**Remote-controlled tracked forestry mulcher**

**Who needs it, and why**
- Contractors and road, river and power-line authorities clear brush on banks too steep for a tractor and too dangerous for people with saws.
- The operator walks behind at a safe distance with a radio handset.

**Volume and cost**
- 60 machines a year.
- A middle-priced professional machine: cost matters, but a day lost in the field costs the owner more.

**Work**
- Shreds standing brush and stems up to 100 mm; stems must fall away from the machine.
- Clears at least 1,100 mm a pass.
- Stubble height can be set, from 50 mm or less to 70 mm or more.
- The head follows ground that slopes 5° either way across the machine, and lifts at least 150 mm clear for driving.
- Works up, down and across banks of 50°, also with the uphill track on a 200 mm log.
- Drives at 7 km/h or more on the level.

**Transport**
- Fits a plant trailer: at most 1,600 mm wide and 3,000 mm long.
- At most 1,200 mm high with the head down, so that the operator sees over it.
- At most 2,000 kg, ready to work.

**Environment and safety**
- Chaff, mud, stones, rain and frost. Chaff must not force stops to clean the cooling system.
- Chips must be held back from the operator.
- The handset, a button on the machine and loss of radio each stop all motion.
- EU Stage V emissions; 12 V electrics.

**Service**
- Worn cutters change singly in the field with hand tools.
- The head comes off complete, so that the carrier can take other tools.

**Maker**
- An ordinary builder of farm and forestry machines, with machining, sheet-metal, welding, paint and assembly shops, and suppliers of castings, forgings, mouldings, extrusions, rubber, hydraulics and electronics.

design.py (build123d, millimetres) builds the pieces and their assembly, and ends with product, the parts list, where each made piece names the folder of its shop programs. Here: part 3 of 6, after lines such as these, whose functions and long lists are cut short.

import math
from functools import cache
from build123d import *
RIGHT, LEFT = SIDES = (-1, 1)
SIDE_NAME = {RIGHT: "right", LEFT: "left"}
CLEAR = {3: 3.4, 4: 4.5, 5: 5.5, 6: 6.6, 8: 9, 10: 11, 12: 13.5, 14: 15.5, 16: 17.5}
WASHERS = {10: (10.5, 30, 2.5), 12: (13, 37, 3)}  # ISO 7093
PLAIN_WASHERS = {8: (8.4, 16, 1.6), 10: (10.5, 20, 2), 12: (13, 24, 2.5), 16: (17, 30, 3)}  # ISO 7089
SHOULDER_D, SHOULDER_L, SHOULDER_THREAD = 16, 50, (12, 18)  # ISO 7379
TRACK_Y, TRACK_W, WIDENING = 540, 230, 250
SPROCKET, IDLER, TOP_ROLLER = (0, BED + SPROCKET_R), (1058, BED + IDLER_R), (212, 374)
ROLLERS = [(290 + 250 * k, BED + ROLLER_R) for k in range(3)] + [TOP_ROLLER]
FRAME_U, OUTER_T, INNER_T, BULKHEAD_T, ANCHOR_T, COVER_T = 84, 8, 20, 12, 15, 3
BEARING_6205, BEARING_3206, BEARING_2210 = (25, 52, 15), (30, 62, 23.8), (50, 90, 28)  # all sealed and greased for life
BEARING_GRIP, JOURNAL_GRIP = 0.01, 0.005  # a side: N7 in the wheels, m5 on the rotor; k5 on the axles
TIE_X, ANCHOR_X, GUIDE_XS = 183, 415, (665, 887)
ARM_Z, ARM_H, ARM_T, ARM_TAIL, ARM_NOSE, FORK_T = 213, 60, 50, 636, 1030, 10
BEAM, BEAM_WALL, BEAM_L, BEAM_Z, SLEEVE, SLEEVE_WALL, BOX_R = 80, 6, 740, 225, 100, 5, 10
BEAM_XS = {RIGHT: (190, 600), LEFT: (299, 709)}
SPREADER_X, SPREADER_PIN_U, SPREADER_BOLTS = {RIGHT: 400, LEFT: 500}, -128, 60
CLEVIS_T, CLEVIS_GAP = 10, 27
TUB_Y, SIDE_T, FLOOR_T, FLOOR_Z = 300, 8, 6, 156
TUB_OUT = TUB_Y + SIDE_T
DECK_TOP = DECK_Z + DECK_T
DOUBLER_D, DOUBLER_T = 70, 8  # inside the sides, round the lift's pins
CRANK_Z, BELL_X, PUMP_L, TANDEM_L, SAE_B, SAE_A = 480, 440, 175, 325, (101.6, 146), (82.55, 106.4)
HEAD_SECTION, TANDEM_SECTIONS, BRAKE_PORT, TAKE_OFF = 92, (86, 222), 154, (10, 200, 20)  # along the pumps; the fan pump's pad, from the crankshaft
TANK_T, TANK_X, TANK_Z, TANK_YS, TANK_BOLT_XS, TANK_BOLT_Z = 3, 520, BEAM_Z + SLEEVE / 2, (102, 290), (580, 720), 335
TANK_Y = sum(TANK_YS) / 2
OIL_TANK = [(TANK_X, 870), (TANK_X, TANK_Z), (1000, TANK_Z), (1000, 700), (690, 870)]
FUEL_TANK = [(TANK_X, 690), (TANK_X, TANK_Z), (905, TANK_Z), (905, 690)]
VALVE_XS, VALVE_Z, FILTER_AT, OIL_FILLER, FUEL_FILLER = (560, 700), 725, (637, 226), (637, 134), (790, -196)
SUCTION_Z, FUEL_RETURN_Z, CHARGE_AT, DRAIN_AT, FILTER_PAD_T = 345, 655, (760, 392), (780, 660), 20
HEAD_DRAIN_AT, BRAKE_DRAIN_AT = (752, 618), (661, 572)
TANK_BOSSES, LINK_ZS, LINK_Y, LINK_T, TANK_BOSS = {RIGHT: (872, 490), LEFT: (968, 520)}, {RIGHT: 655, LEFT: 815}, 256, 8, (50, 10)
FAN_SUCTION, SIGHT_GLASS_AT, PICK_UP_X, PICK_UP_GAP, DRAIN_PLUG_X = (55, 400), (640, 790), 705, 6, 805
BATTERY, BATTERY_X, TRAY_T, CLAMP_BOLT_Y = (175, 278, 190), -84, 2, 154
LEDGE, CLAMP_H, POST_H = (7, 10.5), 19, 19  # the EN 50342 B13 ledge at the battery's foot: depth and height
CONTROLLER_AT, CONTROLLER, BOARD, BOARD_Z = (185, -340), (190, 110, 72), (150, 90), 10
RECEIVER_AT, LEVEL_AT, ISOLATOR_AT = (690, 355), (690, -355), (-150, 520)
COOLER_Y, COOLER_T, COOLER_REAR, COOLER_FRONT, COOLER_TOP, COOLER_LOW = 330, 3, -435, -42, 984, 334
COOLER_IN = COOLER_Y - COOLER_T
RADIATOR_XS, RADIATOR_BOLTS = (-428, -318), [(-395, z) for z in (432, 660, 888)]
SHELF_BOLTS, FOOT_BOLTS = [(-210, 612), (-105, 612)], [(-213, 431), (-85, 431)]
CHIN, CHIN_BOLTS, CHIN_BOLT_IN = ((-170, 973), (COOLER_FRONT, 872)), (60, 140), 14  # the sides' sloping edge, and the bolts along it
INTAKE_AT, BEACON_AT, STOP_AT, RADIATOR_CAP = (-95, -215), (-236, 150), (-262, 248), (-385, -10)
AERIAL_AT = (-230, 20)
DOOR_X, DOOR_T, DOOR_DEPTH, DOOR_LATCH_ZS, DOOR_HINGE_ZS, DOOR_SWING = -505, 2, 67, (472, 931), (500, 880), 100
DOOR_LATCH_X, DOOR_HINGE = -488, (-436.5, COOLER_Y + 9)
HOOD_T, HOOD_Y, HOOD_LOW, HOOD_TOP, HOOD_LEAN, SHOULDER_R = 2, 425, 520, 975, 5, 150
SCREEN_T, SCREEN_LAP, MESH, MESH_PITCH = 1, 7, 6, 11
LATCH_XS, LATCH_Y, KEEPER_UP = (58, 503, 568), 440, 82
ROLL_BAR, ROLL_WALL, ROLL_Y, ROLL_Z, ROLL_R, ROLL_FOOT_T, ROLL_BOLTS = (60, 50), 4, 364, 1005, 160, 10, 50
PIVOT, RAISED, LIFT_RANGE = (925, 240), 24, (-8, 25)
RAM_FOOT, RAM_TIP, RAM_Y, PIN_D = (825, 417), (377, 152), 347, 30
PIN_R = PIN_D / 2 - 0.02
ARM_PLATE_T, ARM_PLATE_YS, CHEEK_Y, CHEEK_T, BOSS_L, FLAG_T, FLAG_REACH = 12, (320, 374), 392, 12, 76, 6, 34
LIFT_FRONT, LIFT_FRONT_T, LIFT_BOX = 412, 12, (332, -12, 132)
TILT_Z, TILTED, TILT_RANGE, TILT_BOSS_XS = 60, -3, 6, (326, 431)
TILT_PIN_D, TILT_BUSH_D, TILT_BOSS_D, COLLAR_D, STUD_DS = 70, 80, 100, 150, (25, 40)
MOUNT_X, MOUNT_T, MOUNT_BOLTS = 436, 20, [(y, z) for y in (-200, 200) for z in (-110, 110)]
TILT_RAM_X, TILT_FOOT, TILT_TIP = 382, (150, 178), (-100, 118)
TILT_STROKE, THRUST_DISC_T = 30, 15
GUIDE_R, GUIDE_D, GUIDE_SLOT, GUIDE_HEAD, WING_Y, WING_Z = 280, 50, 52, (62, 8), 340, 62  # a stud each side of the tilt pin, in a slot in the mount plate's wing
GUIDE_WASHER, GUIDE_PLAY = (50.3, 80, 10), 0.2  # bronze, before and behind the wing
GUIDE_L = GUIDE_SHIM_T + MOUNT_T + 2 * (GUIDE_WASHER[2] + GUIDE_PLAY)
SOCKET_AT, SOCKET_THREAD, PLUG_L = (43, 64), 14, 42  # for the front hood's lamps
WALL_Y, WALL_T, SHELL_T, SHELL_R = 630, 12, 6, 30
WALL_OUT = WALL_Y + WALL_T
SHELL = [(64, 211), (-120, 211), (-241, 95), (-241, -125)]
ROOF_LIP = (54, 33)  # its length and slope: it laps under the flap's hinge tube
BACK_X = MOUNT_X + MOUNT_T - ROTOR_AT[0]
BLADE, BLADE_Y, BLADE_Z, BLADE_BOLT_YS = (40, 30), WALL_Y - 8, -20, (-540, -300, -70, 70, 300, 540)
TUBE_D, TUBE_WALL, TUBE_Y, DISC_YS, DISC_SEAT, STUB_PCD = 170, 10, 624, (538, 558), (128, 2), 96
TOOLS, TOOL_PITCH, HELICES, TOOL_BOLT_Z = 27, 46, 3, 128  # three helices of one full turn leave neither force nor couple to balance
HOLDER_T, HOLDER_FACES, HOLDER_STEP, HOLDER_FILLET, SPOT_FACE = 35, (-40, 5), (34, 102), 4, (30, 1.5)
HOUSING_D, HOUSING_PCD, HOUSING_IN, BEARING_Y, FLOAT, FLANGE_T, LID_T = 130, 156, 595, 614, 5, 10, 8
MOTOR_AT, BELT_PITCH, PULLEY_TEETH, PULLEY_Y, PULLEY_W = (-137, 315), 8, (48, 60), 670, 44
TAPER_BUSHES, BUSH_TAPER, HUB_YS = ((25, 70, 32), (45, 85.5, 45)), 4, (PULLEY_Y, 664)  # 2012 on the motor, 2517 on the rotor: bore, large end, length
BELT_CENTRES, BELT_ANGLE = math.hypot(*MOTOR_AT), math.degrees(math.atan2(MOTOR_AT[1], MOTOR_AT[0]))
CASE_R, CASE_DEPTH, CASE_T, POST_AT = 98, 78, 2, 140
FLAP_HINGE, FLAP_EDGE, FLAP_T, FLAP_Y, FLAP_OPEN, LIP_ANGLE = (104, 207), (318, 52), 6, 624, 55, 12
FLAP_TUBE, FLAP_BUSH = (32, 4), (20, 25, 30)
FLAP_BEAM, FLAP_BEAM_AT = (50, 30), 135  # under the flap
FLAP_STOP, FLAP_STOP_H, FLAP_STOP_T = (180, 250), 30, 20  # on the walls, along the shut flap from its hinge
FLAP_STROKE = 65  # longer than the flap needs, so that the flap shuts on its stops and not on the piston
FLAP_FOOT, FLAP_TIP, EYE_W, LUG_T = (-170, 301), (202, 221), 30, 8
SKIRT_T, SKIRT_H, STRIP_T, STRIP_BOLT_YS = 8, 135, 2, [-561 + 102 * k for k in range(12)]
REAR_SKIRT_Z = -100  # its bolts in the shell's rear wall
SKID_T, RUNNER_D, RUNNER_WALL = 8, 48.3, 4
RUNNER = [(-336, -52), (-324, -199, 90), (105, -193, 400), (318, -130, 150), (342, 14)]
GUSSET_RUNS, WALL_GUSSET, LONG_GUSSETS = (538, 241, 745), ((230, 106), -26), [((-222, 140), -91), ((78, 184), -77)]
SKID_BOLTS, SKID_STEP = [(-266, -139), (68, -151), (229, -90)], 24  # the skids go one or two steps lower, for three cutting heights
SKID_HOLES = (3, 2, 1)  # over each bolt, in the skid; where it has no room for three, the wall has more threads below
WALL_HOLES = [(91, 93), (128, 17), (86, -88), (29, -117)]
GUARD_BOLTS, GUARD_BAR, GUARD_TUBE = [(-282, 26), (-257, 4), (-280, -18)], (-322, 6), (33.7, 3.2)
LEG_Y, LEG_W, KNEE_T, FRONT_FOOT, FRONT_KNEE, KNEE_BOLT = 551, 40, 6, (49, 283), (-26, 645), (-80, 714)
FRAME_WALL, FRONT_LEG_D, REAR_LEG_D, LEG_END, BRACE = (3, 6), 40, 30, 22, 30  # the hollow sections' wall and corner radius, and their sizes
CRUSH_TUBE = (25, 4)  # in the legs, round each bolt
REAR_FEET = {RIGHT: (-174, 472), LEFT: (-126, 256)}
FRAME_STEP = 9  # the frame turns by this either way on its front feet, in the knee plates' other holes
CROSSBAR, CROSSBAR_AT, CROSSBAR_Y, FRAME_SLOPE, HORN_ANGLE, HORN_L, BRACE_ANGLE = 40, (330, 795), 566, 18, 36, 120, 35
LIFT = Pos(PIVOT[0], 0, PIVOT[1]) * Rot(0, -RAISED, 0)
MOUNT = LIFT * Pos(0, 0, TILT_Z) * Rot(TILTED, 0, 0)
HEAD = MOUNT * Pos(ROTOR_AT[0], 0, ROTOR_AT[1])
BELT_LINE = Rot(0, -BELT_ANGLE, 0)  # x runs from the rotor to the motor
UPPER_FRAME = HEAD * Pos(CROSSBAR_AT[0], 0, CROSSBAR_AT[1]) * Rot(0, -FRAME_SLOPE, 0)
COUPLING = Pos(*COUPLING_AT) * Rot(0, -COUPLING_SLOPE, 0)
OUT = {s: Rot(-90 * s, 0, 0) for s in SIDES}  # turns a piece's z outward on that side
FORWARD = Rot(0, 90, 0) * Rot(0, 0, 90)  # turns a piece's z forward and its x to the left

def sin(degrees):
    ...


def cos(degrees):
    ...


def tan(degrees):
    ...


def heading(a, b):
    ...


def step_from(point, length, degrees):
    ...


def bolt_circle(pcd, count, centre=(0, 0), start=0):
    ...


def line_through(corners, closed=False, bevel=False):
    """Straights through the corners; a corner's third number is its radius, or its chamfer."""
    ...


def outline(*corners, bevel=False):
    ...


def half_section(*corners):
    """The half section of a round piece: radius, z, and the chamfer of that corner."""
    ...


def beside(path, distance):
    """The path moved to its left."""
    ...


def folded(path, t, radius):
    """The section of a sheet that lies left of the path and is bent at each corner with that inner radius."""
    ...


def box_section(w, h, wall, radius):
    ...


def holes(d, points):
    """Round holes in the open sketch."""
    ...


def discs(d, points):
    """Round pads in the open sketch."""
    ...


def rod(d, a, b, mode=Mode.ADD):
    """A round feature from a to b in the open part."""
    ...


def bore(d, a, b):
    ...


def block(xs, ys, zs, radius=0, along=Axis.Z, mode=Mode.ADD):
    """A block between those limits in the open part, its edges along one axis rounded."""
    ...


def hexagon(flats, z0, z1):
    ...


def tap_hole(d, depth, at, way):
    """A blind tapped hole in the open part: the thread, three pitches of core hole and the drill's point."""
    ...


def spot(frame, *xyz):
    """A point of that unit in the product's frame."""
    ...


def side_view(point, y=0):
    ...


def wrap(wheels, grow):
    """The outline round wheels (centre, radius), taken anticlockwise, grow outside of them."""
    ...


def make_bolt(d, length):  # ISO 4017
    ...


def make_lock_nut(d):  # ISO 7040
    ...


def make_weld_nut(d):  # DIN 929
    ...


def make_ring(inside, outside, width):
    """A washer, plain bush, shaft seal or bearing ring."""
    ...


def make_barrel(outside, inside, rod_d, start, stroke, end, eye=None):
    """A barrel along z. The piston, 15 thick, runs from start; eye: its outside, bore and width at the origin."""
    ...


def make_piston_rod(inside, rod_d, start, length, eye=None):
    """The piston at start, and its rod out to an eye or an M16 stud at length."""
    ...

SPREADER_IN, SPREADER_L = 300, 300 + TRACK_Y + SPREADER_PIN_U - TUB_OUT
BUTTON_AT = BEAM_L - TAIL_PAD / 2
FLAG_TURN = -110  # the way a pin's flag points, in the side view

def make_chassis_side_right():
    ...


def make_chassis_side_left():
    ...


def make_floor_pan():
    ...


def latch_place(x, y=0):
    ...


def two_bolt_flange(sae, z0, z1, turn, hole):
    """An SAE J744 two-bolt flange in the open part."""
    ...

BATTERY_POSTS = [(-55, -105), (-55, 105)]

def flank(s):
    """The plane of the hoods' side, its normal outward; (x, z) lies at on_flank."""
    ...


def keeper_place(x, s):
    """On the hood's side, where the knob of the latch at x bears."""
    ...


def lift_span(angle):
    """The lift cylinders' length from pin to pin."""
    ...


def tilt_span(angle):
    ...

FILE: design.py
def flap_span(angle):
    return math.dist(FLAP_FOOT, step_from(FLAP_HINGE, math.dist(FLAP_HINGE, FLAP_TIP), heading(FLAP_HINGE, FLAP_TIP) + angle))


# Shortest, as drawn and longest
LIFT_SPANS = [lift_span(a) for a in (LIFT_RANGE[1], RAISED, LIFT_RANGE[0])]
TILT_SPANS = [tilt_span(a) for a in (-TILT_RANGE, TILTED, TILT_RANGE)]
FLAP_SPANS = [flap_span(a) for a in (FLAP_OPEN, 0, 0)]
# The same for the cylinders by themselves, whose pistons stay clear of their ends where there are stops
TILT_SHUT = (TILT_SPANS[0] + TILT_SPANS[2] - TILT_STROKE) / 2
TILT_RAM_SPANS = [TILT_SHUT, TILT_SPANS[1], TILT_SHUT + TILT_STROKE]
FLAP_RAM_SPANS = [*FLAP_SPANS[:2], FLAP_SPANS[0] + FLAP_STROKE]


def make_lift_arm():
    with BuildPart() as arm:
        with BuildSketch(Plane.XZ):
            add(outline((0, -42), (190, -34, 100), (LIFT_FRONT, -18), (LIFT_FRONT, 128), (RAM_TIP[0] + 20, RAM_TIP[1] + 17), (RAM_TIP[0] - 25, RAM_TIP[1] + 8), (325, 104, 25), (150, 104, 60), (-12, 41)))
            discs(86, [(0, 0)])
            discs(54, [RAM_TIP])
            holes(60.3, [(0, 0)])
            holes(PIN_D, [RAM_TIP])
            holes(8, [step_from(RAM_TIP, FLAG_REACH, FLAG_TURN)])
            add(outline((275, 32, 8), (392, 32, 10), (392, 104, 10)), mode=Mode.SUBTRACT)
        extrude(amount=ARM_PLATE_T / 2, both=True)
    return arm.part


def make_lift_boss(inside=36):
    """Both are bored in line after welding."""
    with BuildPart() as boss:
        revolve(half_section((inside / 2, -BOSS_L / 2), (30, -BOSS_L / 2, 1), (30, BOSS_L / 2, 1), (inside / 2, BOSS_L / 2)), Axis.Z)
    return boss.part

def make_lift_front():
    y = ARM_PLATE_YS[1] + ARM_PLATE_T / 2 + 4
    with BuildPart() as plate:
        with BuildSketch(Plane.YZ):
            add(outline((-y, -22, 6), (y, -22, 6), (y, 130, 6), (TILT_FOOT[0] + 34, 130, 6), (TILT_FOOT[0] + 34, TILT_FOOT[1] + 36, 24), (TILT_FOOT[0] - 34, TILT_FOOT[1] + 36, 24), (TILT_FOOT[0] - 110, 130, 10), (-y, 130, 6)))
            holes(TILT_BOSS_D + 0.4, [(0, TILT_Z)])
            holes(STUD_DS[1] + 0.3, [TILT_FOOT])
            holes(GUIDE_D + 0.3, [(s * GUIDE_R, TILT_Z) for s in SIDES])
        extrude(amount=LIFT_FRONT_T)
    return plate.part


def make_lift_box():
    x, low, high = LIFT_BOX
    with BuildPart() as box:
        extrude(Plane.XZ * folded([(LIFT_FRONT, high), (x, high), (x, low), (LIFT_FRONT, low)], 5, 10), ARM_PLATE_YS[0] - ARM_PLATE_T / 2, both=True)
        bore(TILT_BOSS_D + 0.4, (x, 0, TILT_Z), (x + 5, 0, TILT_Z))
    return box.part


def make_pin(length):
    """A hardened pin; its flag is welded on the step above z = 0."""
    with BuildPart() as pin:
        revolve(half_section((0, -length), (PIN_R, -length, 2), (PIN_R, 0), (10, 0), (10, PIN_TOP, 1), (0, PIN_TOP)), Axis.Z)
    return pin.part


LONG_PIN, SHORT_PIN = CHEEK_Y + CHEEK_T / 2 - TUB_Y + DOUBLER_T, ARM_PLATE_YS[1] - ARM_PLATE_YS[0] + ARM_PLATE_T + 3


PIN_TOP, GREASE_WAY = FLAG_T + 5, 5
LONG_GREASE, SHORT_GREASE = RAM_Y - CHEEK_Y - CHEEK_T / 2, RAM_Y - ARM_PLATE_YS[1] - ARM_PLATE_T / 2  # at the middle of the boss or eye


def make_greased_pin(length, outlet):
    with BuildPart() as pin:
        add(make_pin(length))
        tap_hole(6, 7, (0, 0, PIN_TOP), (0, 0, -1))
        bore(GREASE_WAY, (0, 0, PIN_TOP), (0, 0, outlet - GREASE_WAY))
        bore(GREASE_WAY, (0, 0, outlet), (PIN_D, 0, outlet))
    return pin.part


def make_long_pin():
    return make_greased_pin(LONG_PIN, LONG_GREASE)


def make_short_pin():
    return make_greased_pin(SHORT_PIN, SHORT_GREASE)


def make_grease_nipple():  # DIN 71412 A
    with BuildPart() as nipple:
        revolve(half_section((0, -5.5), (3, -5.5), (3, 3), (2.2, 5), (3.25, 7), (3.25, 8), (2, 10), (0, 10)), Axis.Z)
        hexagon(7, 0, 3)
    return nipple.part


def make_pin_flag():
    with BuildPart() as flag:
        with BuildSketch():
            add(Face(wrap([((0, 0), 21), ((FLAG_REACH, 0), 13)], 0)))
            holes(20.3, [(0, 0)])
            holes(CLEAR[8], [(FLAG_REACH, 0)])
        extrude(amount=FLAG_T)
    return flag.part


def make_tilt_boss():
    length, inside, outside = TILT_BOSS_XS[1] - TILT_BOSS_XS[0], TILT_BUSH_D / 2, TILT_BOSS_D / 2
    with BuildPart() as boss:
        revolve(half_section((inside, 0, 1), (outside, 0, 1), (outside, length, 1), (inside, length, 1)), Axis.Z)
    return boss.part


TILT_PIN_L = MOUNT_X - TILT_BOSS_XS[0] + 5.3


def make_tilt_pin():
    r, end = TILT_PIN_D / 2, 2 * MOUNT_T + 12
    with BuildPart() as pin:
        revolve(half_section((0, -TILT_PIN_L), (r, -TILT_PIN_L, 2), (r, end, 2), (0, end)), Axis.Z)
        tap_hole(16, 30, (0, 0, -TILT_PIN_L), (0, 0, 1))
    return pin.part


def make_tilt_collar():
    """Spreads the head's moment from the pin into the mount plate."""
    return make_ring(TILT_PIN_D + 0.3, COLLAR_D, MOUNT_T)


def make_end_plate(d):
    with BuildPart() as disc:
        with BuildSketch():
            Circle(d / 2)
            holes(CLEAR[16], [(0, 0)])
        extrude(amount=THRUST_DISC_T)
    return disc.part


def make_thrust_disc():
    return make_end_plate(TILT_BOSS_D - 4)


def make_guide_cap():
    return make_end_plate(GUIDE_WASHER[1])


def make_guide_stud():
    """Welded round its head behind the lift's front, whose face is z = 0. The two studs take the head's yaw off the tilt pin, and stop the tilt."""
    r, head, back = GUIDE_D / 2, GUIDE_HEAD[0] / 2, -LIFT_FRONT_T - GUIDE_HEAD[1]
    with BuildPart() as stud:
        revolve(half_section((0, back), (head, back, 1), (head, -LIFT_FRONT_T), (r, -LIFT_FRONT_T), (r, GUIDE_L, 1), (0, GUIDE_L)), Axis.Z)
        tap_hole(16, 30, (0, 0, GUIDE_L), (0, 0, -1))
    return stud.part


def make_tilt_stud(length):
    """Carries an eye of the tilt cylinder, whose middle is z = 0."""
    neck, shank = (d / 2 for d in STUD_DS)
    with BuildPart() as stud:
        revolve(half_section((0, -12.4), (neck, -12.4, 1), (neck, 12.4), (shank, 12.4), (shank, length, 1), (0, length)), Axis.Z)
        tap_hole(10, 20, (0, 0, -12.4), (0, 0, 1))
    return stud.part


def make_short_stud():
    return make_tilt_stud(LIFT_FRONT + LIFT_FRONT_T - TILT_RAM_X)


def make_long_stud():
    return make_tilt_stud(MOUNT_X + MOUNT_T - TILT_RAM_X)


MOUNT_CORNERS = [(235, -138), (235, 156)]


def make_mount_plate():
    """The ends of the slots in its wings meet the guide studs at the ends of the tilt."""
    low, high = MOUNT_CORNERS
    half = [(*low, 20), (WING_Y, -WING_Z, 30), (WING_Y, WING_Z, 30), (*high, 20)]
    reach = TILT_RANGE - math.degrees((GUIDE_SLOT - GUIDE_D) / 2 / GUIDE_R)
    with BuildPart() as plate:
        with BuildSketch(Plane.YZ):
            add(outline(*half, *[(-y, z, r) for y, z, r in half[::-1]]))
            for middle in (0, 180):
                SlotArc(Edge.make_three_point_arc(*(step_from((0, 0), GUIDE_R, middle + a) for a in (-reach, 0, reach))), GUIDE_SLOT, mode=Mode.SUBTRACT)
            holes(TILT_PIN_D + 0.3, [(0, 0)])
            holes(STUD_DS[1] + 0.3, [TILT_TIP])
            holes(CLEAR[16], MOUNT_BOLTS)
        extrude(amount=MOUNT_T)
    return plate.part


# ---------------------------------------------------------------- head housing
def make_back_plate():
    with BuildPart() as plate:
        with BuildSketch(Plane.YZ):
            add(outline(*[(s * y, z, 20) for s in SIDES for y, z in MOUNT_CORNERS[::s]]))
            holes(COLLAR_D + 24, [(0, 0)])
            holes(16, MOUNT_BOLTS)
        extrude(amount=MOUNT_T)
    return plate.part


def over_shell(first, last):
    """The shell's outer face, from its lip backward."""
    return [(*p, (SHELL_R + SHELL_T) * (0 < k < 3)) for k, p in enumerate(SHELL)][first:last]


def make_shell():
    with BuildPart() as shell:
        extrude(Plane.XZ * folded([step_from(SHELL[0], ROOF_LIP[0], -ROOF_LIP[1]), *SHELL], SHELL_T, SHELL_R), WALL_Y, both=True)
        for y in BLADE_BOLT_YS:
            bore(CLEAR[12], (SHELL[2][0], y, BLADE_Z), (SHELL[2][0] + SHELL_T, y, BLADE_Z))
        for y in STRIP_BOLT_YS:
            bore(CLEAR[6], (SHELL[2][0], y, REAR_SKIRT_Z), (SHELL[2][0] + SHELL_T, y, REAR_SKIRT_Z))
    return shell.part


def make_counter_blade():
    with BuildPart() as blade:
        block((0, BLADE[0]), (-BLADE_Y, BLADE_Y), (-BLADE[1] / 2, BLADE[1] / 2))
        for y in BLADE_BOLT_YS:
            tap_hole(12, 22, (0, y, 0), (1, 0, 0))
    return blade.part


def make_mount_rib():
    back = BACK_X + MOUNT_T
    with BuildPart() as rib:
        with BuildSketch(Plane.XZ):
            add(outline((50, SHELL[0][1]), *over_shell(1, 3), (SHELL[2][0], 40), (-352, 40, 20), (-372, -48), (back, -48), (back, 216), (-200, 262, 80), (-60, 262, 80), (50, 222)))
            holes(70, [(-300, 150)])
        extrude(amount=5, both=True)
    return rib.part


def make_top_rib():
    with BuildPart() as rib:
        with BuildSketch(Plane.XZ):
            add(outline((52, SHELL[0][1]), *over_shell(1, 3), (SHELL[2][0], 40), (-250, 40), (-268, 108, 50), (-130, 243, 60), (14, 243, 40), (52, 220)))
        extrude(amount=LUG_T / 2, both=True)
    return rib.part


MOTOR_BOLTS = bolt_circle(SAE_B[1], 2, MOTOR_AT, BELT_ANGLE + 90)


def make_side_wall(tower):
    with BuildPart() as wall:
        with BuildSketch(Plane.XZ):
            add(outline((-304, -160, 30), (-230, -186, 40), (90, -198, 200), (300, -140, 110), (338, -10, 60), (328, 60, 10), (140, 200, 30), (106, 242, 22), (70, 220, 20), (-140, 222, 40), (-225, 172, 60), (-300, 96, 30)))
            if tower:
                add(outline((62, 205), (-60, 448, 60), (-226, 448, 70), (-274, 318, 90), (-232, 150)))
                with Locations(MOTOR_AT):  # the motor's SAE B face slides to tension the belt
                    SlotCenterToCenter(12, SAE_B[0] + 0.6, rotation=BELT_ANGLE, mode=Mode.SUBTRACT)
                with Locations(*MOTOR_BOLTS):
                    SlotCenterToCenter(12, CLEAR[12], rotation=BELT_ANGLE, mode=Mode.SUBTRACT)
            holes(HOUSING_D + 0.3, [(0, 0)])
            holes(12, bolt_circle(HOUSING_PCD, 6) + [(x, z - k * SKID_STEP) for (x, z), count in zip(SKID_BOLTS, SKID_HOLES) for k in range(max(SKID_HOLES) + 1 - count)])
            holes(6, WALL_HOLES)
            holes(10, GUARD_BOLTS)
            holes(CLEAR[12], [FLAP_HINGE])
        extrude(amount=WALL_T / 2, both=True)
    return wall.part


def make_side_wall_right():
    return make_side_wall(True)


def make_side_wall_left():
    return make_side_wall(False)


LUG_Y = LEG_Y + LEG_W / 2 + LUG_T / 2


def make_leg_plate(s):
    foot = REAR_FEET[s]
    if s == RIGHT:
        top = [(-222, 113.2), (-262, 300, 80), (-236, 420, 60), (-200, 440, 20), (-205, 492, 24), (-110, 492, 70), (25, 312, 30), (76, 306, 24)]
    else:
        top = [(-165, 167.9), (-155, 282, 24), (-100, 282, 24), (-70, 240, 20), (0, 240, 20), (26, 308, 22), (74, 308, 22)]
    base = step_from(SHELL[1], (SHELL[1][0] - top[0][0]) / cos(heading(SHELL[2], SHELL[1])), heading(SHELL[1], SHELL[2]))
    with BuildPart() as plate:
        with BuildSketch(Plane.XZ):
            add(outline(*over_shell(0, 2), base, *top[1:]))
            holes(CLEAR[16], [foot, FRONT_FOOT])
            if s == RIGHT:
                holes(180, [MOTOR_AT])
                holes(12, [(-130, 464)])
        extrude(amount=LUG_T / 2, both=True)
    return plate.part


def make_leg_plate_right():
    return make_leg_plate(RIGHT)


def make_leg_plate_left():
    return make_leg_plate(LEFT)


TOWER_RIM_W = WALL_Y - LUG_Y - LUG_T / 2


def make_tower_rim():
    with BuildPart() as rim:
        extrude(Plane.XZ * folded([(48, 216), (-66, 441), (-206, 441), (-254, 310), (-228, 160)], 4, 50), TOWER_RIM_W / 2, both=True)
    return rim.part


def make_wall_rib():
    """Runs round the end of the belt case, above the skid."""
    with BuildPart() as rib:
        extrude(Plane.XZ * folded([(52, 203), (218, 110), (140, -51), (-56, -137), (-168, -56), (-290, -50)], 6, 12), 10, both=True)
    return rib.part


def make_gusset(length):
    with BuildPart() as gusset:
        with BuildSketch():
            add(outline((0, 0), (length, 0), (length, 4), (0, 20)))
        extrude(amount=3, both=True)
    return gusset.part


def make_wall_gusset():
    return make_gusset(105)


def make_long_gusset():
    return make_gusset(186)


def make_guard_bracket():
    with BuildPart() as bracket:
        with BuildSketch(Plane.XZ):
            add(outline((-346, -32, 8), (-241, -36, 14), (-241, 42, 14), (-346, 42, 8)))
            holes(CLEAR[10], GUARD_BOLTS)
        extrude(amount=4, both=True)
    return bracket.part


def make_guard_bar():
    with BuildPart() as bar:
        with BuildSketch():
            Circle(GUARD_TUBE[0] / 2)
            Circle(GUARD_TUBE[0] / 2 - GUARD_TUBE[1], mode=Mode.SUBTRACT)
        extrude(amount=WALL_OUT, both=True)
    return bar.part


def make_skid_plate():
    top = [(318, 18), (251, 12, 60), (190, -28, 120), (88, -95, 300), (-58, -160, 60), (-140, -88, 60), (-173, -70, 30), (-334, -66)]
    with BuildPart() as plate:
        with BuildSketch(Plane.XZ):
            under = beside(RUNNER, -6)[0]
            add(outline((under[0][0], -66), *[(*p, c[2] + 6) for p, c in zip(under[1:4], RUNNER[1:4])], under[4], *top))
            rear, *others = [[(x, z + k * SKID_STEP) for k in range(count)] for (x, z), count in zip(SKID_BOLTS, SKID_HOLES)]
            holes(CLEAR[12], [p for column in others for p in column])
            with Locations(*rear):
                SlotOverall(21, CLEAR[12], mode=Mode.SUBTRACT)
            for x, z, d in ((254, -32, 52), (193, -71, 50), (136, -105, 42)):
                holes(d, [(x, z)])
            with Locations((-168, -126)):
                SlotOverall(76, 26, rotation=92, mode=Mode.SUBTRACT)
        extrude(amount=SKID_T / 2, both=True)
    return plate.part


def make_runner():
    path = Plane.XZ * line_through(RUNNER)
    with BuildPart() as runner:
        with BuildSketch(Plane(path.position_at(0), z_dir=path.tangent_at(0))):
            Circle(RUNNER_D / 2)
            Circle(RUNNER_D / 2 - RUNNER_WALL, mode=Mode.SUBTRACT)
        sweep(path=path)
    return runner.part


def make_runner_gusset(length):
    """x runs inward from the runner's middle, y out from the skid plate."""
    with BuildPart() as gusset:
        with BuildSketch():
            add(outline((20, 0), (length, 0), (length, 5), (12, 40), (12, 8)))
            holes(RUNNER_D + 0.2, [(0, RUNNER_D / 2)])
        extrude(amount=3, both=True)
    return gusset.part


def make_skid_gusset():
    return make_runner_gusset(88)


def make_tall_gusset():
    return make_runner_gusset(120)


# ---------------------------------------------------------------- rotor and its drive
def make_rotor_tube():
    """Cold-drawn cylinder tube, 150 H9 inside."""
    # The finished rotor is trimmed on a balancing machine; its small weld-on weights are left off
    with BuildPart() as tube:
        with BuildSketch():
            Circle(TUBE_D / 2)
            Circle(TUBE_D / 2 - TUBE_WALL, mode=Mode.SUBTRACT)
        extrude(amount=TUBE_Y, both=True)
    return tube.part


def make_disc_blank(inside):
    rim, face = TUBE_D / 2 - TUBE_WALL - 0.1, DISC_YS[1] + DISC_SEAT[1]
    with BuildPart() as disc:
        revolve(half_section((inside / 2, DISC_YS[0]), (rim, DISC_YS[0], 2), (rim, face, 4), (inside / 2, face)), Axis.Z)
    return disc.part


def make_end_disc():
    """The stubs' seats and pilots are cut on one axis when the rotor has been welded."""
    with BuildPart() as disc:
        add(make_disc_blank(60))
        bore(DISC_SEAT[0], (0, 0, DISC_YS[1]), (0, 0, DISC_YS[1] + DISC_SEAT[1]))
        with PolarLocations(STUB_PCD / 2, 6):
            Cylinder(6, 3 * TUBE_Y, mode=Mode.SUBTRACT)
    return disc.part


def make_tool_holder():
    """The tooth and its bolt's head bear on bare milled faces."""
    rear, face = HOLDER_FACES
    with BuildPart() as holder:
        with BuildSketch():
            add(outline((HOLDER_STEP[0], 60), (*HOLDER_STEP, 3), (face, HOLDER_STEP[1], HOLDER_FILLET), (face, 162, 3), (-24, 164, 20), (rear, 150, 8), (rear, 106, 10), (-66, 72, 10), (-58, 40)))
            holes(TUBE_D, [(0, 0)])
        extrude(amount=HOLDER_T / 2, both=True)
        bore(CLEAR[16], (rear, TOOL_BOLT_Z, 0), (face, TOOL_BOLT_Z, 0))
        bore(SPOT_FACE[0], (rear, TOOL_BOLT_Z, 0), (rear + SPOT_FACE[1], TOOL_BOLT_Z, 0))
    return holder.part


def make_tooth():
    """A forged tooth with two brazed carbide tips, 46 wide; it cuts toward +x on a circle of 370."""
    face = HOLDER_FACES[1]
    with BuildPart() as tooth:
        with BuildSketch():
            add(outline((face, HOLDER_STEP[1], HOLDER_FILLET + 1), (36, HOLDER_STEP[1], 3), (36, 146, 20), (52, 177.5), (22, 176, 20), (face, 165)))
        extrude(amount=TOOL_PITCH / 2, both=True)
        extrude(Plane.YZ.offset(34) * outline((160, 0), (180, -3), (180, 3)), 20, dir=(1, 0, 0), mode=Mode.SUBTRACT)
        bore(16, (face, TOOL_BOLT_Z, 0), (face + 25, TOOL_BOLT_Z, 0))
    return tooth.part


STUB_FLANGE, STUB_SEAT, BEARING_OUT, END_WASHER_T = DISC_YS[1] + 16, BEARING_2210[0] / 2 + BEARING_GRIP, BEARING_Y + BEARING_2210[2], 8
KEY, KEY_Y, KEY_FLOOR = (14, 9, 45), HUB_YS[1] + TAPER_BUSHES[1][2] / 2, 17  # DIN 6885 for a 45 shaft


def make_stub(end):
    with BuildPart() as stub:
        revolve(half_section((0, DISC_YS[1] - 8), (29.98, DISC_YS[1] - 8, 1), (29.98, DISC_YS[1]), (62, DISC_YS[1]), (62, STUB_FLANGE, 1), (30, STUB_FLANGE), (30, BEARING_Y, 1), (STUB_SEAT, BEARING_Y), *end, (0, end[-1][1])), Axis.Z)
        with PolarLocations(STUB_PCD / 2, 6):
            Cylinder(CLEAR[12] / 2, 3 * TUBE_Y, mode=Mode.SUBTRACT)
        tap_hole(16, 30, (0, 0, end[-1][1]), (0, 0, -1))
    return stub.part


def make_drive_stub():
    with BuildPart() as stub:
        add(make_stub([(STUB_SEAT, BEARING_OUT - 0.5, 0.5), (22.5, BEARING_OUT - 0.5), (22.5, KEY_Y + KEY[2] / 2 + 4, 1)]))
        with BuildSketch(Plane.YZ.offset(KEY_FLOOR)):
            with Locations((0, KEY_Y)):
                SlotOverall(KEY[2], KEY[0], rotation=90)
        extrude(amount=KEY[1], mode=Mode.SUBTRACT)
    return stub.part


def make_free_stub():
    return make_stub([(STUB_SEAT, BEARING_OUT - 0.5, 1)])


def make_end_washer():
    with BuildPart() as washer:
        with BuildSketch():
            Circle(30)
            holes(CLEAR[16], [(0, 0)])
        extrude(amount=END_WASHER_T)
    return washer.part


def make_key():
    with BuildPart() as key:
        with BuildSketch(Plane.YZ):
            SlotOverall(KEY[2], KEY[0], rotation=90)
        extrude(amount=KEY[1])
    return key.part


def make_bearing_housing():
    seat, face = BEARING_2210[1] / 2, WALL_OUT + FLANGE_T
    with BuildPart() as housing:
        revolve(half_section((33, HOUSING_IN), (HOUSING_D / 2, HOUSING_IN, 2), (HOUSING_D / 2, WALL_OUT), (91, WALL_OUT), (91, face, 1), (seat, face, 1), (seat, BEARING_Y - FLOAT),
                             (40, BEARING_Y - FLOAT, 0.5), (40, HOUSING_IN + 4), (33, HOUSING_IN + 4)), Axis.Z)
        with PolarLocations(HOUSING_PCD / 2, 6):
            Cylinder(CLEAR[12] / 2, 3 * TUBE_Y, mode=Mode.SUBTRACT)
    return housing.part


LID_Y = WALL_OUT + FLANGE_T + LID_T


def make_bearing_lid(inside, nose):
    face = WALL_OUT + FLANGE_T
    with BuildPart() as lid:
        revolve(half_section((40, nose), (44.95, nose, 1), (44.95, face), (91, face), (91, LID_Y, 1), *inside), Axis.Z)
        with PolarLocations(HOUSING_PCD / 2, 6):
            Cylinder(CLEAR[12] / 2, 3 * TUBE_Y, mode=Mode.SUBTRACT)
    return lid.part


def make_seal_lid():
    """Locates the drive-end bearing against its ring, and takes a 60 x 80 x 8 seal."""
    return make_bearing_lid([(33, LID_Y), (33, LID_Y - 4), (40, LID_Y - 4)], BEARING_OUT)


def make_blind_lid():
    """Leaves the other bearing 5 of float each way, for the two weldments' lengths and the rotor's warmth."""
    return make_bearing_lid([(48, LID_Y), (48, LID_Y + 12, 2), (0, LID_Y + 12), (0, LID_Y + 7), (40, LID_Y + 7)], BEARING_OUT + FLOAT)


def make_seal_sleeve():
    """Shrunk on behind the bearing."""
    with BuildPart() as sleeve:
        revolve(half_section((22.48, BEARING_OUT, 0.5), (30, BEARING_OUT, 0.5), (30, HUB_YS[1], 1), (22.48, HUB_YS[1], 0.5)), Axis.Z)
    return sleeve.part


PULLEY_RS = [teeth * BELT_PITCH / (2 * math.pi) - 0.7 for teeth in PULLEY_TEETH]  # 8M: the pitch line lies 0.7 over the tips


def taper(k):
    """The half section of a taper bush's cone, from the pulley's inner face."""
    (_, large, length), foot = TAPER_BUSHES[k], HUB_YS[k] - PULLEY_Y
    return half_section((0, foot), (large / 2 - length * tan(BUSH_TAPER), foot), (large / 2, foot + length), (0, foot + length))


def make_pulley(k):
    r, (_, large, length), foot = PULLEY_RS[k], TAPER_BUSHES[k], HUB_YS[k] - PULLEY_Y
    with BuildPart() as pulley:
        with BuildSketch():
            Circle(r)
            with PolarLocations(r - 0.9, PULLEY_TEETH[k]):
                Circle(2.5, mode=Mode.SUBTRACT)
        extrude(amount=PULLEY_W)
        if k == 0:  # flanges
            for z in (0, PULLEY_W - 2):
                rod(2 * r + 10, (0, 0, z), (0, 0, z + 2))
        else:
            rod(124, (0, 0, foot), (0, 0, 0))
        bore(large + 16, (0, 0, foot + length), (0, 0, PULLEY_W))
        revolve(taper(k), Axis.Z, mode=Mode.SUBTRACT)
    return pulley.part


def make_taper_bush(k, key):
    """Slit; two grub screws in its rim draw it into the pulley and clamp it on the shaft. Of the screws only the sockets are drawn."""
    (shaft, large, length), foot = TAPER_BUSHES[k], HUB_YS[k] - PULLEY_Y
    with BuildPart() as bush:
        revolve(taper(k), Axis.Z)
        bore(shaft, (0, 0, foot), (0, 0, foot + length))
        block((0, key[1]), (-key[0] / 2, key[0] / 2), (foot, foot + length), mode=Mode.SUBTRACT)
        block((-large, 0), (-1, 1), (foot, foot + length), mode=Mode.SUBTRACT)
        with BuildSketch(Plane.XY.offset(foot + length)):
            with PolarLocations(large / 2 - 6, 2, 90):
                RegularPolygon(3, 6, major_radius=False)
        extrude(amount=-6, mode=Mode.SUBTRACT)
    return bush.part


def make_belt():
    """1120-8M-36; its teeth are left off."""
    wheels = [((0, 0), PULLEY_RS[1]), (MOTOR_AT, PULLEY_RS[0])]
    with BuildPart() as belt:
        with BuildSketch(Plane.XZ):
            add(Face(wrap(wheels, 3)))
            add(Face(wrap(wheels, 0)), mode=Mode.SUBTRACT)
        extrude(amount=18, both=True)
    return belt.part


def make_motor_case():
    """Along z from its SAE B face, the body on the -z side."""
    with BuildPart() as case:
        rod(SAE_B[0], (0, 0, 0), (0, 0, 9))
        two_bolt_flange(SAE_B, -16, 0, 90, CLEAR[12])
        block((-54, 54), (-54, 54), (-140, -16), 30)
        block((-62, 62), (-56, 56), (-200, -140), 14)
        for y in (-28, 28):
            rod(38, (*step_from((0, y), 30, 35), -170), (*step_from((0, y), 92, 35), -170))
        block((-30, 30), (-24, 24), (-222, -200), 6)  # flushing valve
        bore(30.1, (0, 0, 9), (0, 0, -60))
    return case.part


def make_motor_shaft():
    seat, end = PULLEY_Y - WALL_Y, PULLEY_Y - WALL_Y + TAPER_BUSHES[0][2]
    with BuildPart() as shaft:
        revolve(half_section((0, -60), (15, -60), (15, 10), (18, 10), (18, seat), (12.5, seat), (12.5, end + 2, 1), (0, end + 2)), Axis.Z)
        block((8, 15.5), (-4, 4), (seat, end))  # DIN 6885 key
    return shaft.part


CASE_END = 97


def make_case_face():
    with BuildPart() as face:
        with BuildSketch(Plane.XZ):
            add(outline((-CASE_END - CASE_T, -CASE_R, 3), (BELT_CENTRES + CASE_R, -CASE_R, CASE_R), (BELT_CENTRES + CASE_R, CASE_R, CASE_R), (-CASE_END - CASE_T, CASE_R, 3)))
            holes(CLEAR[10], [(POST_AT, 0)])
        extrude(amount=CASE_T / 2, both=True)
    return face.part


def make_case_wrap():
    with BuildPart() as band:
        with BuildSketch(Plane.XZ):
            for r, mode in ((CASE_R, Mode.ADD), (CASE_R - CASE_T, Mode.SUBTRACT)):
                add(outline((-CASE_END, -r), (BELT_CENTRES + r, -r, r), (BELT_CENTRES + r, r, r), (-CASE_END, r)), mode=mode)
        extrude(amount=CASE_DEPTH / 2, both=True)
    return band.part


def make_case_end():
    with BuildPart() as end:
        with BuildSketch(Plane.YZ.offset(-CASE_END)):
            Rectangle(CASE_DEPTH, 2 * CASE_R)
        extrude(amount=-CASE_T)
    return end.part


def make_case_post():
    with BuildPart() as post:
        revolve(half_section((0, 0), (12.5, 0, 1), (12.5, CASE_DEPTH, 1), (0, CASE_DEPTH)), Axis.Z)
        tap_hole(10, 22, (0, 0, CASE_DEPTH), (0, 0, -1))
    return post.part


# ---------------------------------------------------------------- flap
FLAP_SLOPE = heading(FLAP_HINGE, FLAP_EDGE)
LIP = Pos(*side_view(step_from(FLAP_EDGE, 26, LIP_ANGLE - 90))) * Rot(0, 90 - LIP_ANGLE, 0)  # on the lip's bolt row: x down it, z out of it
REAR_LIP = Pos(SHELL[2][0], 0, REAR_SKIRT_Z) * Rot(0, -90, 0) * Rot(0, 0, 180)  # the same on the shell, where a skirt closes the chamber down to the skids


def make_flap_plate():
    start = step_from(FLAP_HINGE, 16, FLAP_SLOPE)
    with BuildPart() as flap:
        extrude(Plane.XZ * folded([step_from(FLAP_EDGE, 44, LIP_ANGLE - 90), FLAP_EDGE, start], FLAP_T, 10), FLAP_Y, both=True)
        for y in STRIP_BOLT_YS:
            bore(6, spot(LIP, 0, y, 0), spot(LIP, 0, y, -FLAP_T))
    return flap.part


def make_flap_tube():
    with BuildPart() as tube:
        with BuildSketch():
            Circle(FLAP_TUBE[0] / 2)
            Circle(FLAP_TUBE[0] / 2 - FLAP_TUBE[1], mode=Mode.SUBTRACT)
        extrude(amount=FLAP_Y, both=True)
        for s in SIDES:
            bore(FLAP_BUSH[1], (0, 0, s * FLAP_Y), (0, 0, s * (FLAP_Y - FLAP_BUSH[2] - 4)))
    return tube.part


def make_flap_beam():
    with BuildPart() as beam:
        extrude(box_section(*FLAP_BEAM, *FRAME_WALL), FLAP_Y - 4, both=True)
    return beam.part


def make_flap_stop():
    """The shut flap lies on one at each wall, so that a stem's push goes into the housing; x runs along the flap's underside."""
    (near, far), low = FLAP_STOP, -FLAP_STOP_H
    with BuildPart() as stop:
        with BuildSketch(Plane.XZ):
            add(outline((near, 0, 3), (near + 16, low, 6), (far - 10, low, 6), (far, 0, 3)))
        extrude(amount=FLAP_STOP_T / 2, both=True)
    return stop.part


def make_flap_pin():
    """Bolted to the side wall at z = 0."""
    collar = WALL_Y - FLAP_Y - 0.5
    with BuildPart() as pin:
        revolve(half_section((0, -38), (9.97, -38, 1), (9.97, -collar), (16, -collar), (16, 0, 0.5), (0, 0)), Axis.Z)
        tap_hole(12, 22, (0, 0, 0), (0, 0, -1))
    return pin.part


def make_flap_lug():
    with BuildPart() as lug:
        with BuildSketch(Plane.XZ):
            add(outline(step_from(FLAP_HINGE, 30, FLAP_SLOPE), step_from(FLAP_HINGE, 235, FLAP_SLOPE), (236, 150, 60), (224, 246, 21), (182, 246, 21), (168, 200, 30)))
            holes(16.4, [FLAP_TIP])
        extrude(amount=LUG_T / 2, both=True)
    return lug.part


def make_flap_rib():
    with BuildPart() as rib:
        with BuildSketch(Plane.XZ):
            a, b = (step_from(FLAP_HINGE, s, FLAP_SLOPE) for s in (26, 246))
            add(outline(a, b, step_from(b, 5, FLAP_SLOPE + 90), (*step_from(a, 20, FLAP_SLOPE + 90), 6)))
        extrude(amount=3, both=True)
    return rib.part


def make_ram_lug():
    base = step_from(SHELL[1], 110, heading(SHELL[1], SHELL[2]))
    with BuildPart() as lug:
        with BuildSketch(Plane.XZ):
            add(outline((-75, SHELL[0][1]), *over_shell(1, 2), base, (FLAP_FOOT[0] - 24, FLAP_FOOT[1] + 24, 21), (FLAP_FOOT[0] + 19, FLAP_FOOT[1] + 24, 20), (-149, 262, 20)))
            holes(16.4, [FLAP_FOOT])
        extrude(amount=LUG_T / 2, both=True)
    return lug.part


def make_skirt():
    with BuildPart() as skirt:
        with BuildSketch():
            add(outline((-18, 2 - FLAP_Y), (SKIRT_H - 18, 2 - FLAP_Y), (SKIRT_H - 18, FLAP_Y - 2), (-18, FLAP_Y - 2)))
            holes(8, [(0, y) for y in STRIP_BOLT_YS])
        extrude(amount=SKIRT_T)
    return skirt.part


def make_skirt_strip():
    with BuildPart() as strip:
        with BuildSketch():
            Rectangle(32, 2 * FLAP_Y - 16)
            holes(CLEAR[6], [(0, y) for y in STRIP_BOLT_YS])
        extrude(amount=STRIP_T)
    return strip.part


# ---------------------------------------------------------------- push frame; its tubes lie along their own x
def make_leg(depth, length, bolts):
    with BuildPart() as leg:
        extrude(Plane.YZ.offset(-LEG_END) * box_section(LEG_W, depth, *FRAME_WALL), length + LEG_END, dir=(1, 0, 0))
        for x in bolts:
            bore(CRUSH_TUBE[0] + 0.25, (x, -LEG_W, 0), (x, LEG_W, 0))
    return leg.part


def make_crush_tube():
    with BuildPart() as tube:
        with BuildSketch():
            Circle(CRUSH_TUBE[0] / 2)
            Circle(CRUSH_TUBE[0] / 2 - CRUSH_TUBE[1], mode=Mode.SUBTRACT)
        extrude(amount=LEG_W / 2, both=True)
    return tube.part


def make_front_leg():
    return make_leg(FRONT_LEG_D, math.dist(FRONT_FOOT, FRONT_KNEE), [0])


def make_rear_leg(s):
    length = math.dist(REAR_FEET[s], KNEE_BOLT)
    return make_leg(REAR_LEG_D, length + LEG_END, [0, length])


def make_rear_leg_right():
    return make_rear_leg(RIGHT)


def make_rear_leg_left():
    return make_rear_leg(LEFT)


def knee_holes(s):
    """Where that side's rear leg meets the row of holes with the frame a step back and a step forward. The legs differ, so the sides' holes do."""
    foot, row = REAR_FEET[s], heading(REAR_FEET[RIGHT], KNEE_BOLT)
    spots = []
    for turn in (-FRAME_STEP, FRAME_STEP):
        moved = step_from(FRONT_FOOT, math.dist(FRONT_FOOT, foot), heading(FRONT_FOOT, foot) + turn)
        reach, off = math.dist(moved, KNEE_BOLT), heading(moved, KNEE_BOLT) - row
        spots.append(step_from(KNEE_BOLT, math.sqrt(math.dist(foot, KNEE_BOLT) ** 2 - (reach * sin(off)) ** 2) - reach * cos(off), row))
    return spots


def make_knee_plate(s=RIGHT):
    with BuildPart() as plate:
        with BuildSketch(Plane.XZ):
            add(outline((-78, 786, 20), (0, 744, 90), (66, 742, 10), (86, 682, 10), (28, 650, 60), (16, 600, 8), (-40, 592, 8), (-58, 636, 30), (-128, 655, 20)))
            holes(CLEAR[16], [KNEE_BOLT, *knee_holes(s)])
            holes(22, [(-33, 733)])
            holes(18, [(43, 711), (-33, 685), (-12, 623)])  # for plug welds
        extrude(amount=KNEE_T / 2, both=True)
    return plate.part


def make_knee_plate_left():
    return make_knee_plate(LEFT)


def mitred(w, h, length, start, end):
    """A box section along x in the open part; its ends are mitred about z by those angles."""
    extrude(Plane.YZ.offset(-w) * box_section(w, h, *FRAME_WALL), length + 2 * w, dir=(1, 0, 0))
    extrude(outline(*[(x + y * tan(a), y) for x, a, ys in ((0, start, (w, -w)), (length, end, (-w, w))) for y in ys]), h, both=True, mode=Mode.INTERSECT)


UPPER_ARM_L, BRACE_ROOT = 300, 190
BRACE_L = BRACE_ROOT / cos(BRACE_ANGLE)


def make_upper_arm():
    with BuildPart() as arm:
        mitred(LEG_W, CROSSBAR, UPPER_ARM_L, 0, 0)
    return arm.part


def make_crossbar():
    with BuildPart() as bar:
        mitred(CROSSBAR, CROSSBAR, 2 * CROSSBAR_Y, -HORN_ANGLE / 2, HORN_ANGLE / 2)
    return bar.part


def make_horn():
    with BuildPart() as horn:
        mitred(CROSSBAR, CROSSBAR, HORN_L, -HORN_ANGLE / 2, 0)
    return horn.part


def make_horn_cap():
    with BuildPart() as cap:
        with BuildSketch(Plane.YZ):
            RectangleRounded(CROSSBAR - 2, CROSSBAR - 2, 5)
        extrude(amount=3)
    return cap.part


def make_brace():
    with BuildPart() as brace:
        mitred(BRACE, BRACE, BRACE_L, BRACE_ANGLE - 90, BRACE_ANGLE)
    return brace.part


# ---------------------------------------------------------------- assembly
COPIES, PLACES, BODIES = {}, {}, {"chassis": []}  # sets of copies by their use; where each copy lies; what moves as one


def fit(name, body, piece, places, use=None):
    """Copies of a piece at their places, the right side's first. {} in a body's name stands for the side."""
    places, first = places if isinstance(places, list) else [places], sum(n.rpartition("-")[0] == name for n in PLACES)
    for k, place in enumerate(places):
        copy = f"{name}-{first + k + 1}"
        PLACES[copy] = place
        COPIES.setdefault(use or name, []).append(copy)
        BODIES.setdefault(body[k * len(body) // len(places)] if isinstance(body, list) else body.format(SIDE_NAME[SIDES[2 * k // len(places)]]), []).append(copy)
    return [place * piece for place in places]


def bolts(d, length, body, places, use):
    return fit(f"Bolt M{d}x{length}", body, make_bolt(d, length), places, use)


def nuts(d, body, places, use):
    return fit(f"Lock nut M{d}", body, make_lock_nut(d), places, use)


def weld_nuts(d, places, use):
    return fit(f"Weld nut M{d}", "chassis", make_weld_nut(d), places, use)


def washers(d, body, places, use):
    return fit(f"Washer M{d}", body, make_ring(*WASHERS[d]), places, use)


def plain_washers(d, body, places, use):
    return fit(f"Plain washer M{d}", body, make_ring(*PLAIN_WASHERS[d]), places, use)


def over_washers(d, places):
    """The places of the bolts or nuts that bear on plain washers."""
    return [place * Pos(0, 0, PLAIN_WASHERS[d][2]) for place in places]

def unit(s, point=(0, 0), u=0):
    """A place in a track unit."""
    return Pos(point[0], s * (TRACK_Y + u), point[1])


def facing(points, y, frame=Location(), sides=SIDES, inward=False):
    """Places on the planes y from the middle, at those points of the side view, z outward."""
    return [frame * Pos(p[0], s * y, p[1]) * OUT[-s if inward else s] for s in sides for p in points]


def abreast(ys, frame=Location()):
    return [frame * Pos(0, s * y, 0) for s in SIDES for y in ys]


def upright(points, z):
    return [Pos(x, y, z) for x, y in points]


def aimed(frame, a, b, pin):
    """A cylinder's place: z from its foot at a to its tip at b, y along its pins."""
    way = (Vector(b) - Vector(a)).normalized()
    return frame * Plane(a, x_dir=Vector(pin).cross(way), z_dir=way).location


def along_side(frame, a, b, y):
    """A leg's place: x from a to b in the side view."""
    return frame * Pos(*side_view(a, y)) * Rot(0, -heading(a, b), 0)


def standing_out(point, degrees, y, s):
    """A gusset's place on the head's side: x along it, y outward."""
    way = Vector(cos(degrees), 0, sin(degrees))
    return HEAD * Plane(side_view(point, s * y), x_dir=way, z_dir=way.cross(Vector(0, s, 0))).location


def ram_barrel(outside, inside, rod_d, spans, neck, eye):
    stroke = spans[2] - spans[0]
    return make_barrel(outside, inside, rod_d, spans[0] - neck - 35 - stroke, stroke, spans[0] - neck, eye)


def ram_rod(inside, rod_d, spans, neck, eye):
    return make_piston_rod(inside, rod_d, spans[1] - neck - 35 - (spans[2] - spans[0]), spans[1], eye)


FLIP, BACKWARD = Rot(180, 0, 0), Rot(0, -90, 0)
ROLLER_BODIES = [f"{SIDE_NAME[s]} roller {k + 1}" for s in SIDES for k in range(len(ROLLERS))]
IDLER_BODIES = [f"{SIDE_NAME[s]} {'outer' if e == s else 'inner'} idler" for s in SIDES for e in SIDES]
DOOR_LATCH_BODIES = ["lower door latch", "upper door latch"]
ROLLER_ENDS = [unit(s, p) * OUT[e] for s in SIDES for p in ROLLERS for e in SIDES]
IDLER_ENDS = [unit(s, IDLER) * OUT[e] for s in SIDES for e in SIDES]
OUTER_SEATS, INNER_SEATS = ([unit(s, p, u) * OUT[e * s] for s in SIDES for p in ROLLERS] for e, u in ((1, FRAME_U + OUTER_T), (-1, -FRAME_U - INNER_T)))
HUBS = [unit(s, SPROCKET) * OUT[s] for s in SIDES]
TENSIONERS = [unit(s, (ANCHOR_X + ANCHOR_T / 2, ARM_Z)) * Rot(0, 90, 0) * Rot(0, 0, 180) for s in SIDES]
SPREADERS = [Plane((SPREADER_X[s], s * (TUB_OUT - SPREADER_IN), BEAM_Z), x_dir=(0, 0, 1), z_dir=(0, s, 0)).location for s in SIDES]
BEAM_ROOTS = [unit(s, (x, BEAM_Z), -FRAME_U - INNER_T) * OUT[-s] for s in SIDES for x in BEAM_XS[s]]
MOUTHS = [Pos(x, s * TUB_OUT, BEAM_Z) * OUT[s] for s in SIDES for x in BEAM_XS[s]]
FOUR_FACES = [Rot(0, 0, 90 * k) * Rot(90, 0, 0) * Pos(0, 0, BEAM / 2) for k in range(4)]  # round a beam: y along it, z out of it
TAIL_FACES = [(k % 2 and face % 2, root * Pos(0, 0, BUTTON_AT) * FOUR_FACES[face]) for k, root in enumerate(BEAM_ROOTS) for face in range(4)]  # whether it floats, and where
SLEEVES = [Pos(x, 0, BEAM_Z) * OUT[s] * Rot(0, 0, 90 - 90 * s) for s in SIDES for x in BEAM_XS[s]]  # z toward the mouth, y down
OIL, FUEL = Pos(0, TANK_Y, 0), Pos(0, -TANK_Y, 0)
VALVE = Pos(sum(VALVE_XS) / 2, TANK_YS[0] - 10, VALVE_Z)
PUMPS = [Pos(BELL_X + x, 0, CRANK_Z) * FORWARD for x in (0, PUMP_L, PUMP_L + TANDEM_L)]
CONTROL = Pos(*CONTROLLER_AT, DECK_TOP)
RADIATOR_SEATS, FOOT_SCREW_SEATS, SHELF_SEATS = (facing(points, COOLER_Y) for points in (RADIATOR_BOLTS, FOOT_BOLTS, SHELF_BOLTS))
BATTERY_PLACE = Pos(BATTERY_X, 0, FLOOR_Z + FLOOR_T + TRAY_T)
TERMINALS = [BATTERY_PLACE * Pos(*p, BATTERY[2] - POST_H) for p in BATTERY_POSTS]
BATTERY_CLAMPS = [Pos(BATTERY_X, s * CLAMP_BOLT_Y, FLOOR_Z + FLOOR_T) * Rot(0, 0, 90 - 90 * s) for s in SIDES]
SWITCHES = [Pos(*BEACON_AT, COOLER_TOP), Pos(*STOP_AT, COOLER_TOP), Pos(*side_view(ISOLATOR_AT, COOLER_Y)) * OUT[LEFT], Pos(*AERIAL_AT, COOLER_TOP)]
TANK_PORTS = ([Pos(TANK_X, y, z) * BACKWARD for y, z in ((-TANK_Y, FUEL_RETURN_Z), (TANK_Y + FAN_SUCTION[0], FAN_SUCTION[1]), (TANK_Y, SUCTION_Z))]
              + [Pos(*side_view(p, TANK_YS[0])) * OUT[RIGHT] * Rot(0, 0, turn) for p, turn in ((CHARGE_AT, 0), (DRAIN_AT, 0), (HEAD_DRAIN_AT, 180), (BRAKE_DRAIN_AT, -90))])
SIDE_BOSSES = [Pos(*side_view(TANK_BOSSES[s], s * TANK_YS[1])) * OUT[s] for s in SIDES]
LINK_ENDS = [Pos(TANK_X - TANK_BOSS[1], s * y, LINK_ZS[s]) * BACKWARD * Rot(0, 0, 90 * s) for s in SIDES for y in (LINK_Y, ROLL_Y)]
PICK_UP, FILTER = Pos(PICK_UP_X, -TANK_Y, FUEL_TANK[0][1]), Pos(*FILTER_AT, OIL_TANK[0][1])
FAN_PUMP, BRAKE_VALVE = Pos(0, 0, CRANK_Z) * Pos(*TAKE_OFF) * FORWARD, PUMPS[1] * Pos(0, -56, BRAKE_PORT) * Rot(90, 0, 0)
SOCKET = COUPLING * Pos(0, *SOCKET_AT) * FORWARD
CHINS = [Pos(*side_view(step_from(CHIN[0], sum(CHIN_BOLTS) / 2, heading(*CHIN)), s * COOLER_IN)) * Rot(0, -heading(*CHIN), 0) * Rot(0, 0, 90 + 90 * s) for s in SIDES]
LIPS = [HEAD * REAR_LIP, HEAD * LIP]
DOOR_LATCHES = [Pos(DOOR_LATCH_X, -COOLER_Y - 20, z) * Rot(0, 90, 0) for z in DOOR_LATCH_ZS]
DOOR_KEEPERS = [Plane((DOOR_LATCH_X + KEEPER_UP, -COOLER_Y, z), x_dir=(0, 0, -1), z_dir=(0, -1, 0)).location for z in DOOR_LATCH_ZS]
MAIN_KEEPERS, FRONT_KEEPERS = ([keeper_place(x, s) for s in SIDES for x in xs] for xs in (LATCH_XS[:2], LATCH_XS[2:]))
HOOD_LATCHES = [latch_place(x, s * LATCH_Y) * Rot(0, 0, 90 + 90 * s) for s in SIDES for x in LATCH_XS]
LINING = Pos(0, 0, -HOOD_T - SCREEN_T / 2)  # a screen's middle, behind a hood's face
SIDE_SCREENS = [flank(s).location * LINING * Rot(0, 90 + 90 * s, 0) for s in SIDES]
LIFT_TIP = spot(LIFT, *side_view(RAM_TIP))
LIFT_RAMS = [aimed(Location(), side_view(RAM_FOOT, s * RAM_Y), (LIFT_TIP.X, s * RAM_Y, LIFT_TIP.Z), (0, 1, 0)) for s in SIDES]
TILT_EYES = [LIFT * Pos(TILT_RAM_X, *TILT_FOOT) * FORWARD, MOUNT * Pos(TILT_RAM_X, *TILT_TIP) * FORWARD]
TILT_RAM = aimed(Location(), TILT_EYES[0].position, TILT_EYES[1].position, spot(LIFT, -1, 0, 0) - LIFT.position)
FLAP_RAM = aimed(HEAD, side_view(FLAP_FOOT), side_view(FLAP_TIP), (0, -1, 0))
FLAG_TURNS = [Rot(0, 0, -s * FLAG_TURN) for s in SIDES]
PIVOT_PINS, FOOT_PINS = ([a * b for a, b in zip(facing([p], CHEEK_Y + CHEEK_T / 2), FLAG_TURNS)] for p in (PIVOT, RAM_FOOT))
TIP_PINS = [a * b for a, b in zip(facing([RAM_TIP], ARM_PLATE_YS[1] + ARM_PLATE_T / 2, LIFT), FLAG_TURNS)]
ROTOR_ENDS = [HEAD * OUT[s] for s in SIDES]
HOLDERS = [HEAD * Pos(0, (k - (TOOLS - 1) / 2) * TOOL_PITCH, 0) * Rot(0, 360 * (k % HELICES / HELICES + k // HELICES * HELICES / TOOLS) + 150, 0) * OUT[RIGHT] for k in range(TOOLS)]
MOTOR = HEAD * Pos(*side_view(MOTOR_AT, -WALL_Y)) * OUT[RIGHT] * Rot(0, 0, BELT_ANGLE)
CASE = HEAD * BELT_LINE
RUNNER_LINE = line_through(RUNNER)
GUSSET_SPOTS = [(RUNNER_LINE.position_at(run / RUNNER_LINE.length), RUNNER_LINE.tangent_at(run / RUNNER_LINE.length)) for run in GUSSET_RUNS]
SKID_GUSSETS = [[standing_out((p.X, p.Y), heading((0, 0), (t.X, t.Y)) + 90, WALL_OUT + SKID_T, s) for p, t in GUSSET_SPOTS] for s in SIDES]
HORNS = [UPPER_FRAME * Pos(0, s * CROSSBAR_Y, 0) * Rot(0, 0, s * (90 - HORN_ANGLE)) * Rot(90 - 90 * s, 0, 0) for s in SIDES]
LEG_FEET = [(s, foot) for s in SIDES for foot in (FRONT_FOOT, REAR_FEET[s])]
KNEE_YS = [LEG_Y + e * (LEG_W + KNEE_T) / 2 for e in SIDES]
EYE_LUG_Y = EYE_W / 2 + 0.5 + LUG_T / 2
PIN_END = Pos(0, 0, PLAIN_WASHERS[16][2] - SHOULDER_L) * FLIP  # the nut draws up against the shoulder, and leaves the lugs unbent
CLEVIS_PINS = [unit(s, (SPREADER_X[s], BEAM_Z - CLEVIS_GAP / 2 - CLEVIS_T), SPREADER_PIN_U) * FLIP for s in SIDES]
EYE_PINS = facing([FLAP_FOOT, FLAP_TIP], EYE_LUG_Y + LUG_T / 2, HEAD, [LEFT])
FOOT_SEATS = [HEAD * Pos(*side_view(p, s * (LUG_Y + LUG_T / 2))) * OUT[s] for s, p in LEG_FEET]
KNEE_SEATS = facing([KNEE_BOLT], LEG_Y + LEG_W / 2 + KNEE_T, HEAD)
SKID_SEATS, GUARD_SEATS = facing(SKID_BOLTS, WALL_OUT + SKID_T, HEAD), facing(GUARD_BOLTS, WALL_OUT + 8, HEAD)
GUIDE_STUDS = [LIFT * Pos(LIFT_FRONT + LIFT_FRONT_T, s * GUIDE_R, TILT_Z) * FORWARD for s in SIDES]

if __name__ == "__main__":
    assembly = Compound(children=[
        # Chassis
        *fit("Chassis side right", "chassis", make_chassis_side_right(), Pos(0, -TUB_Y - SIDE_T / 2, 0)),  # Chassis side right
        *fit("Chassis side left", "chassis", make_chassis_side_left(), Pos(0, TUB_Y + SIDE_T / 2, 0)),  # Chassis side left
        *fit("Floor pan", "chassis", make_floor_pan(), Pos()),  # Floor pan
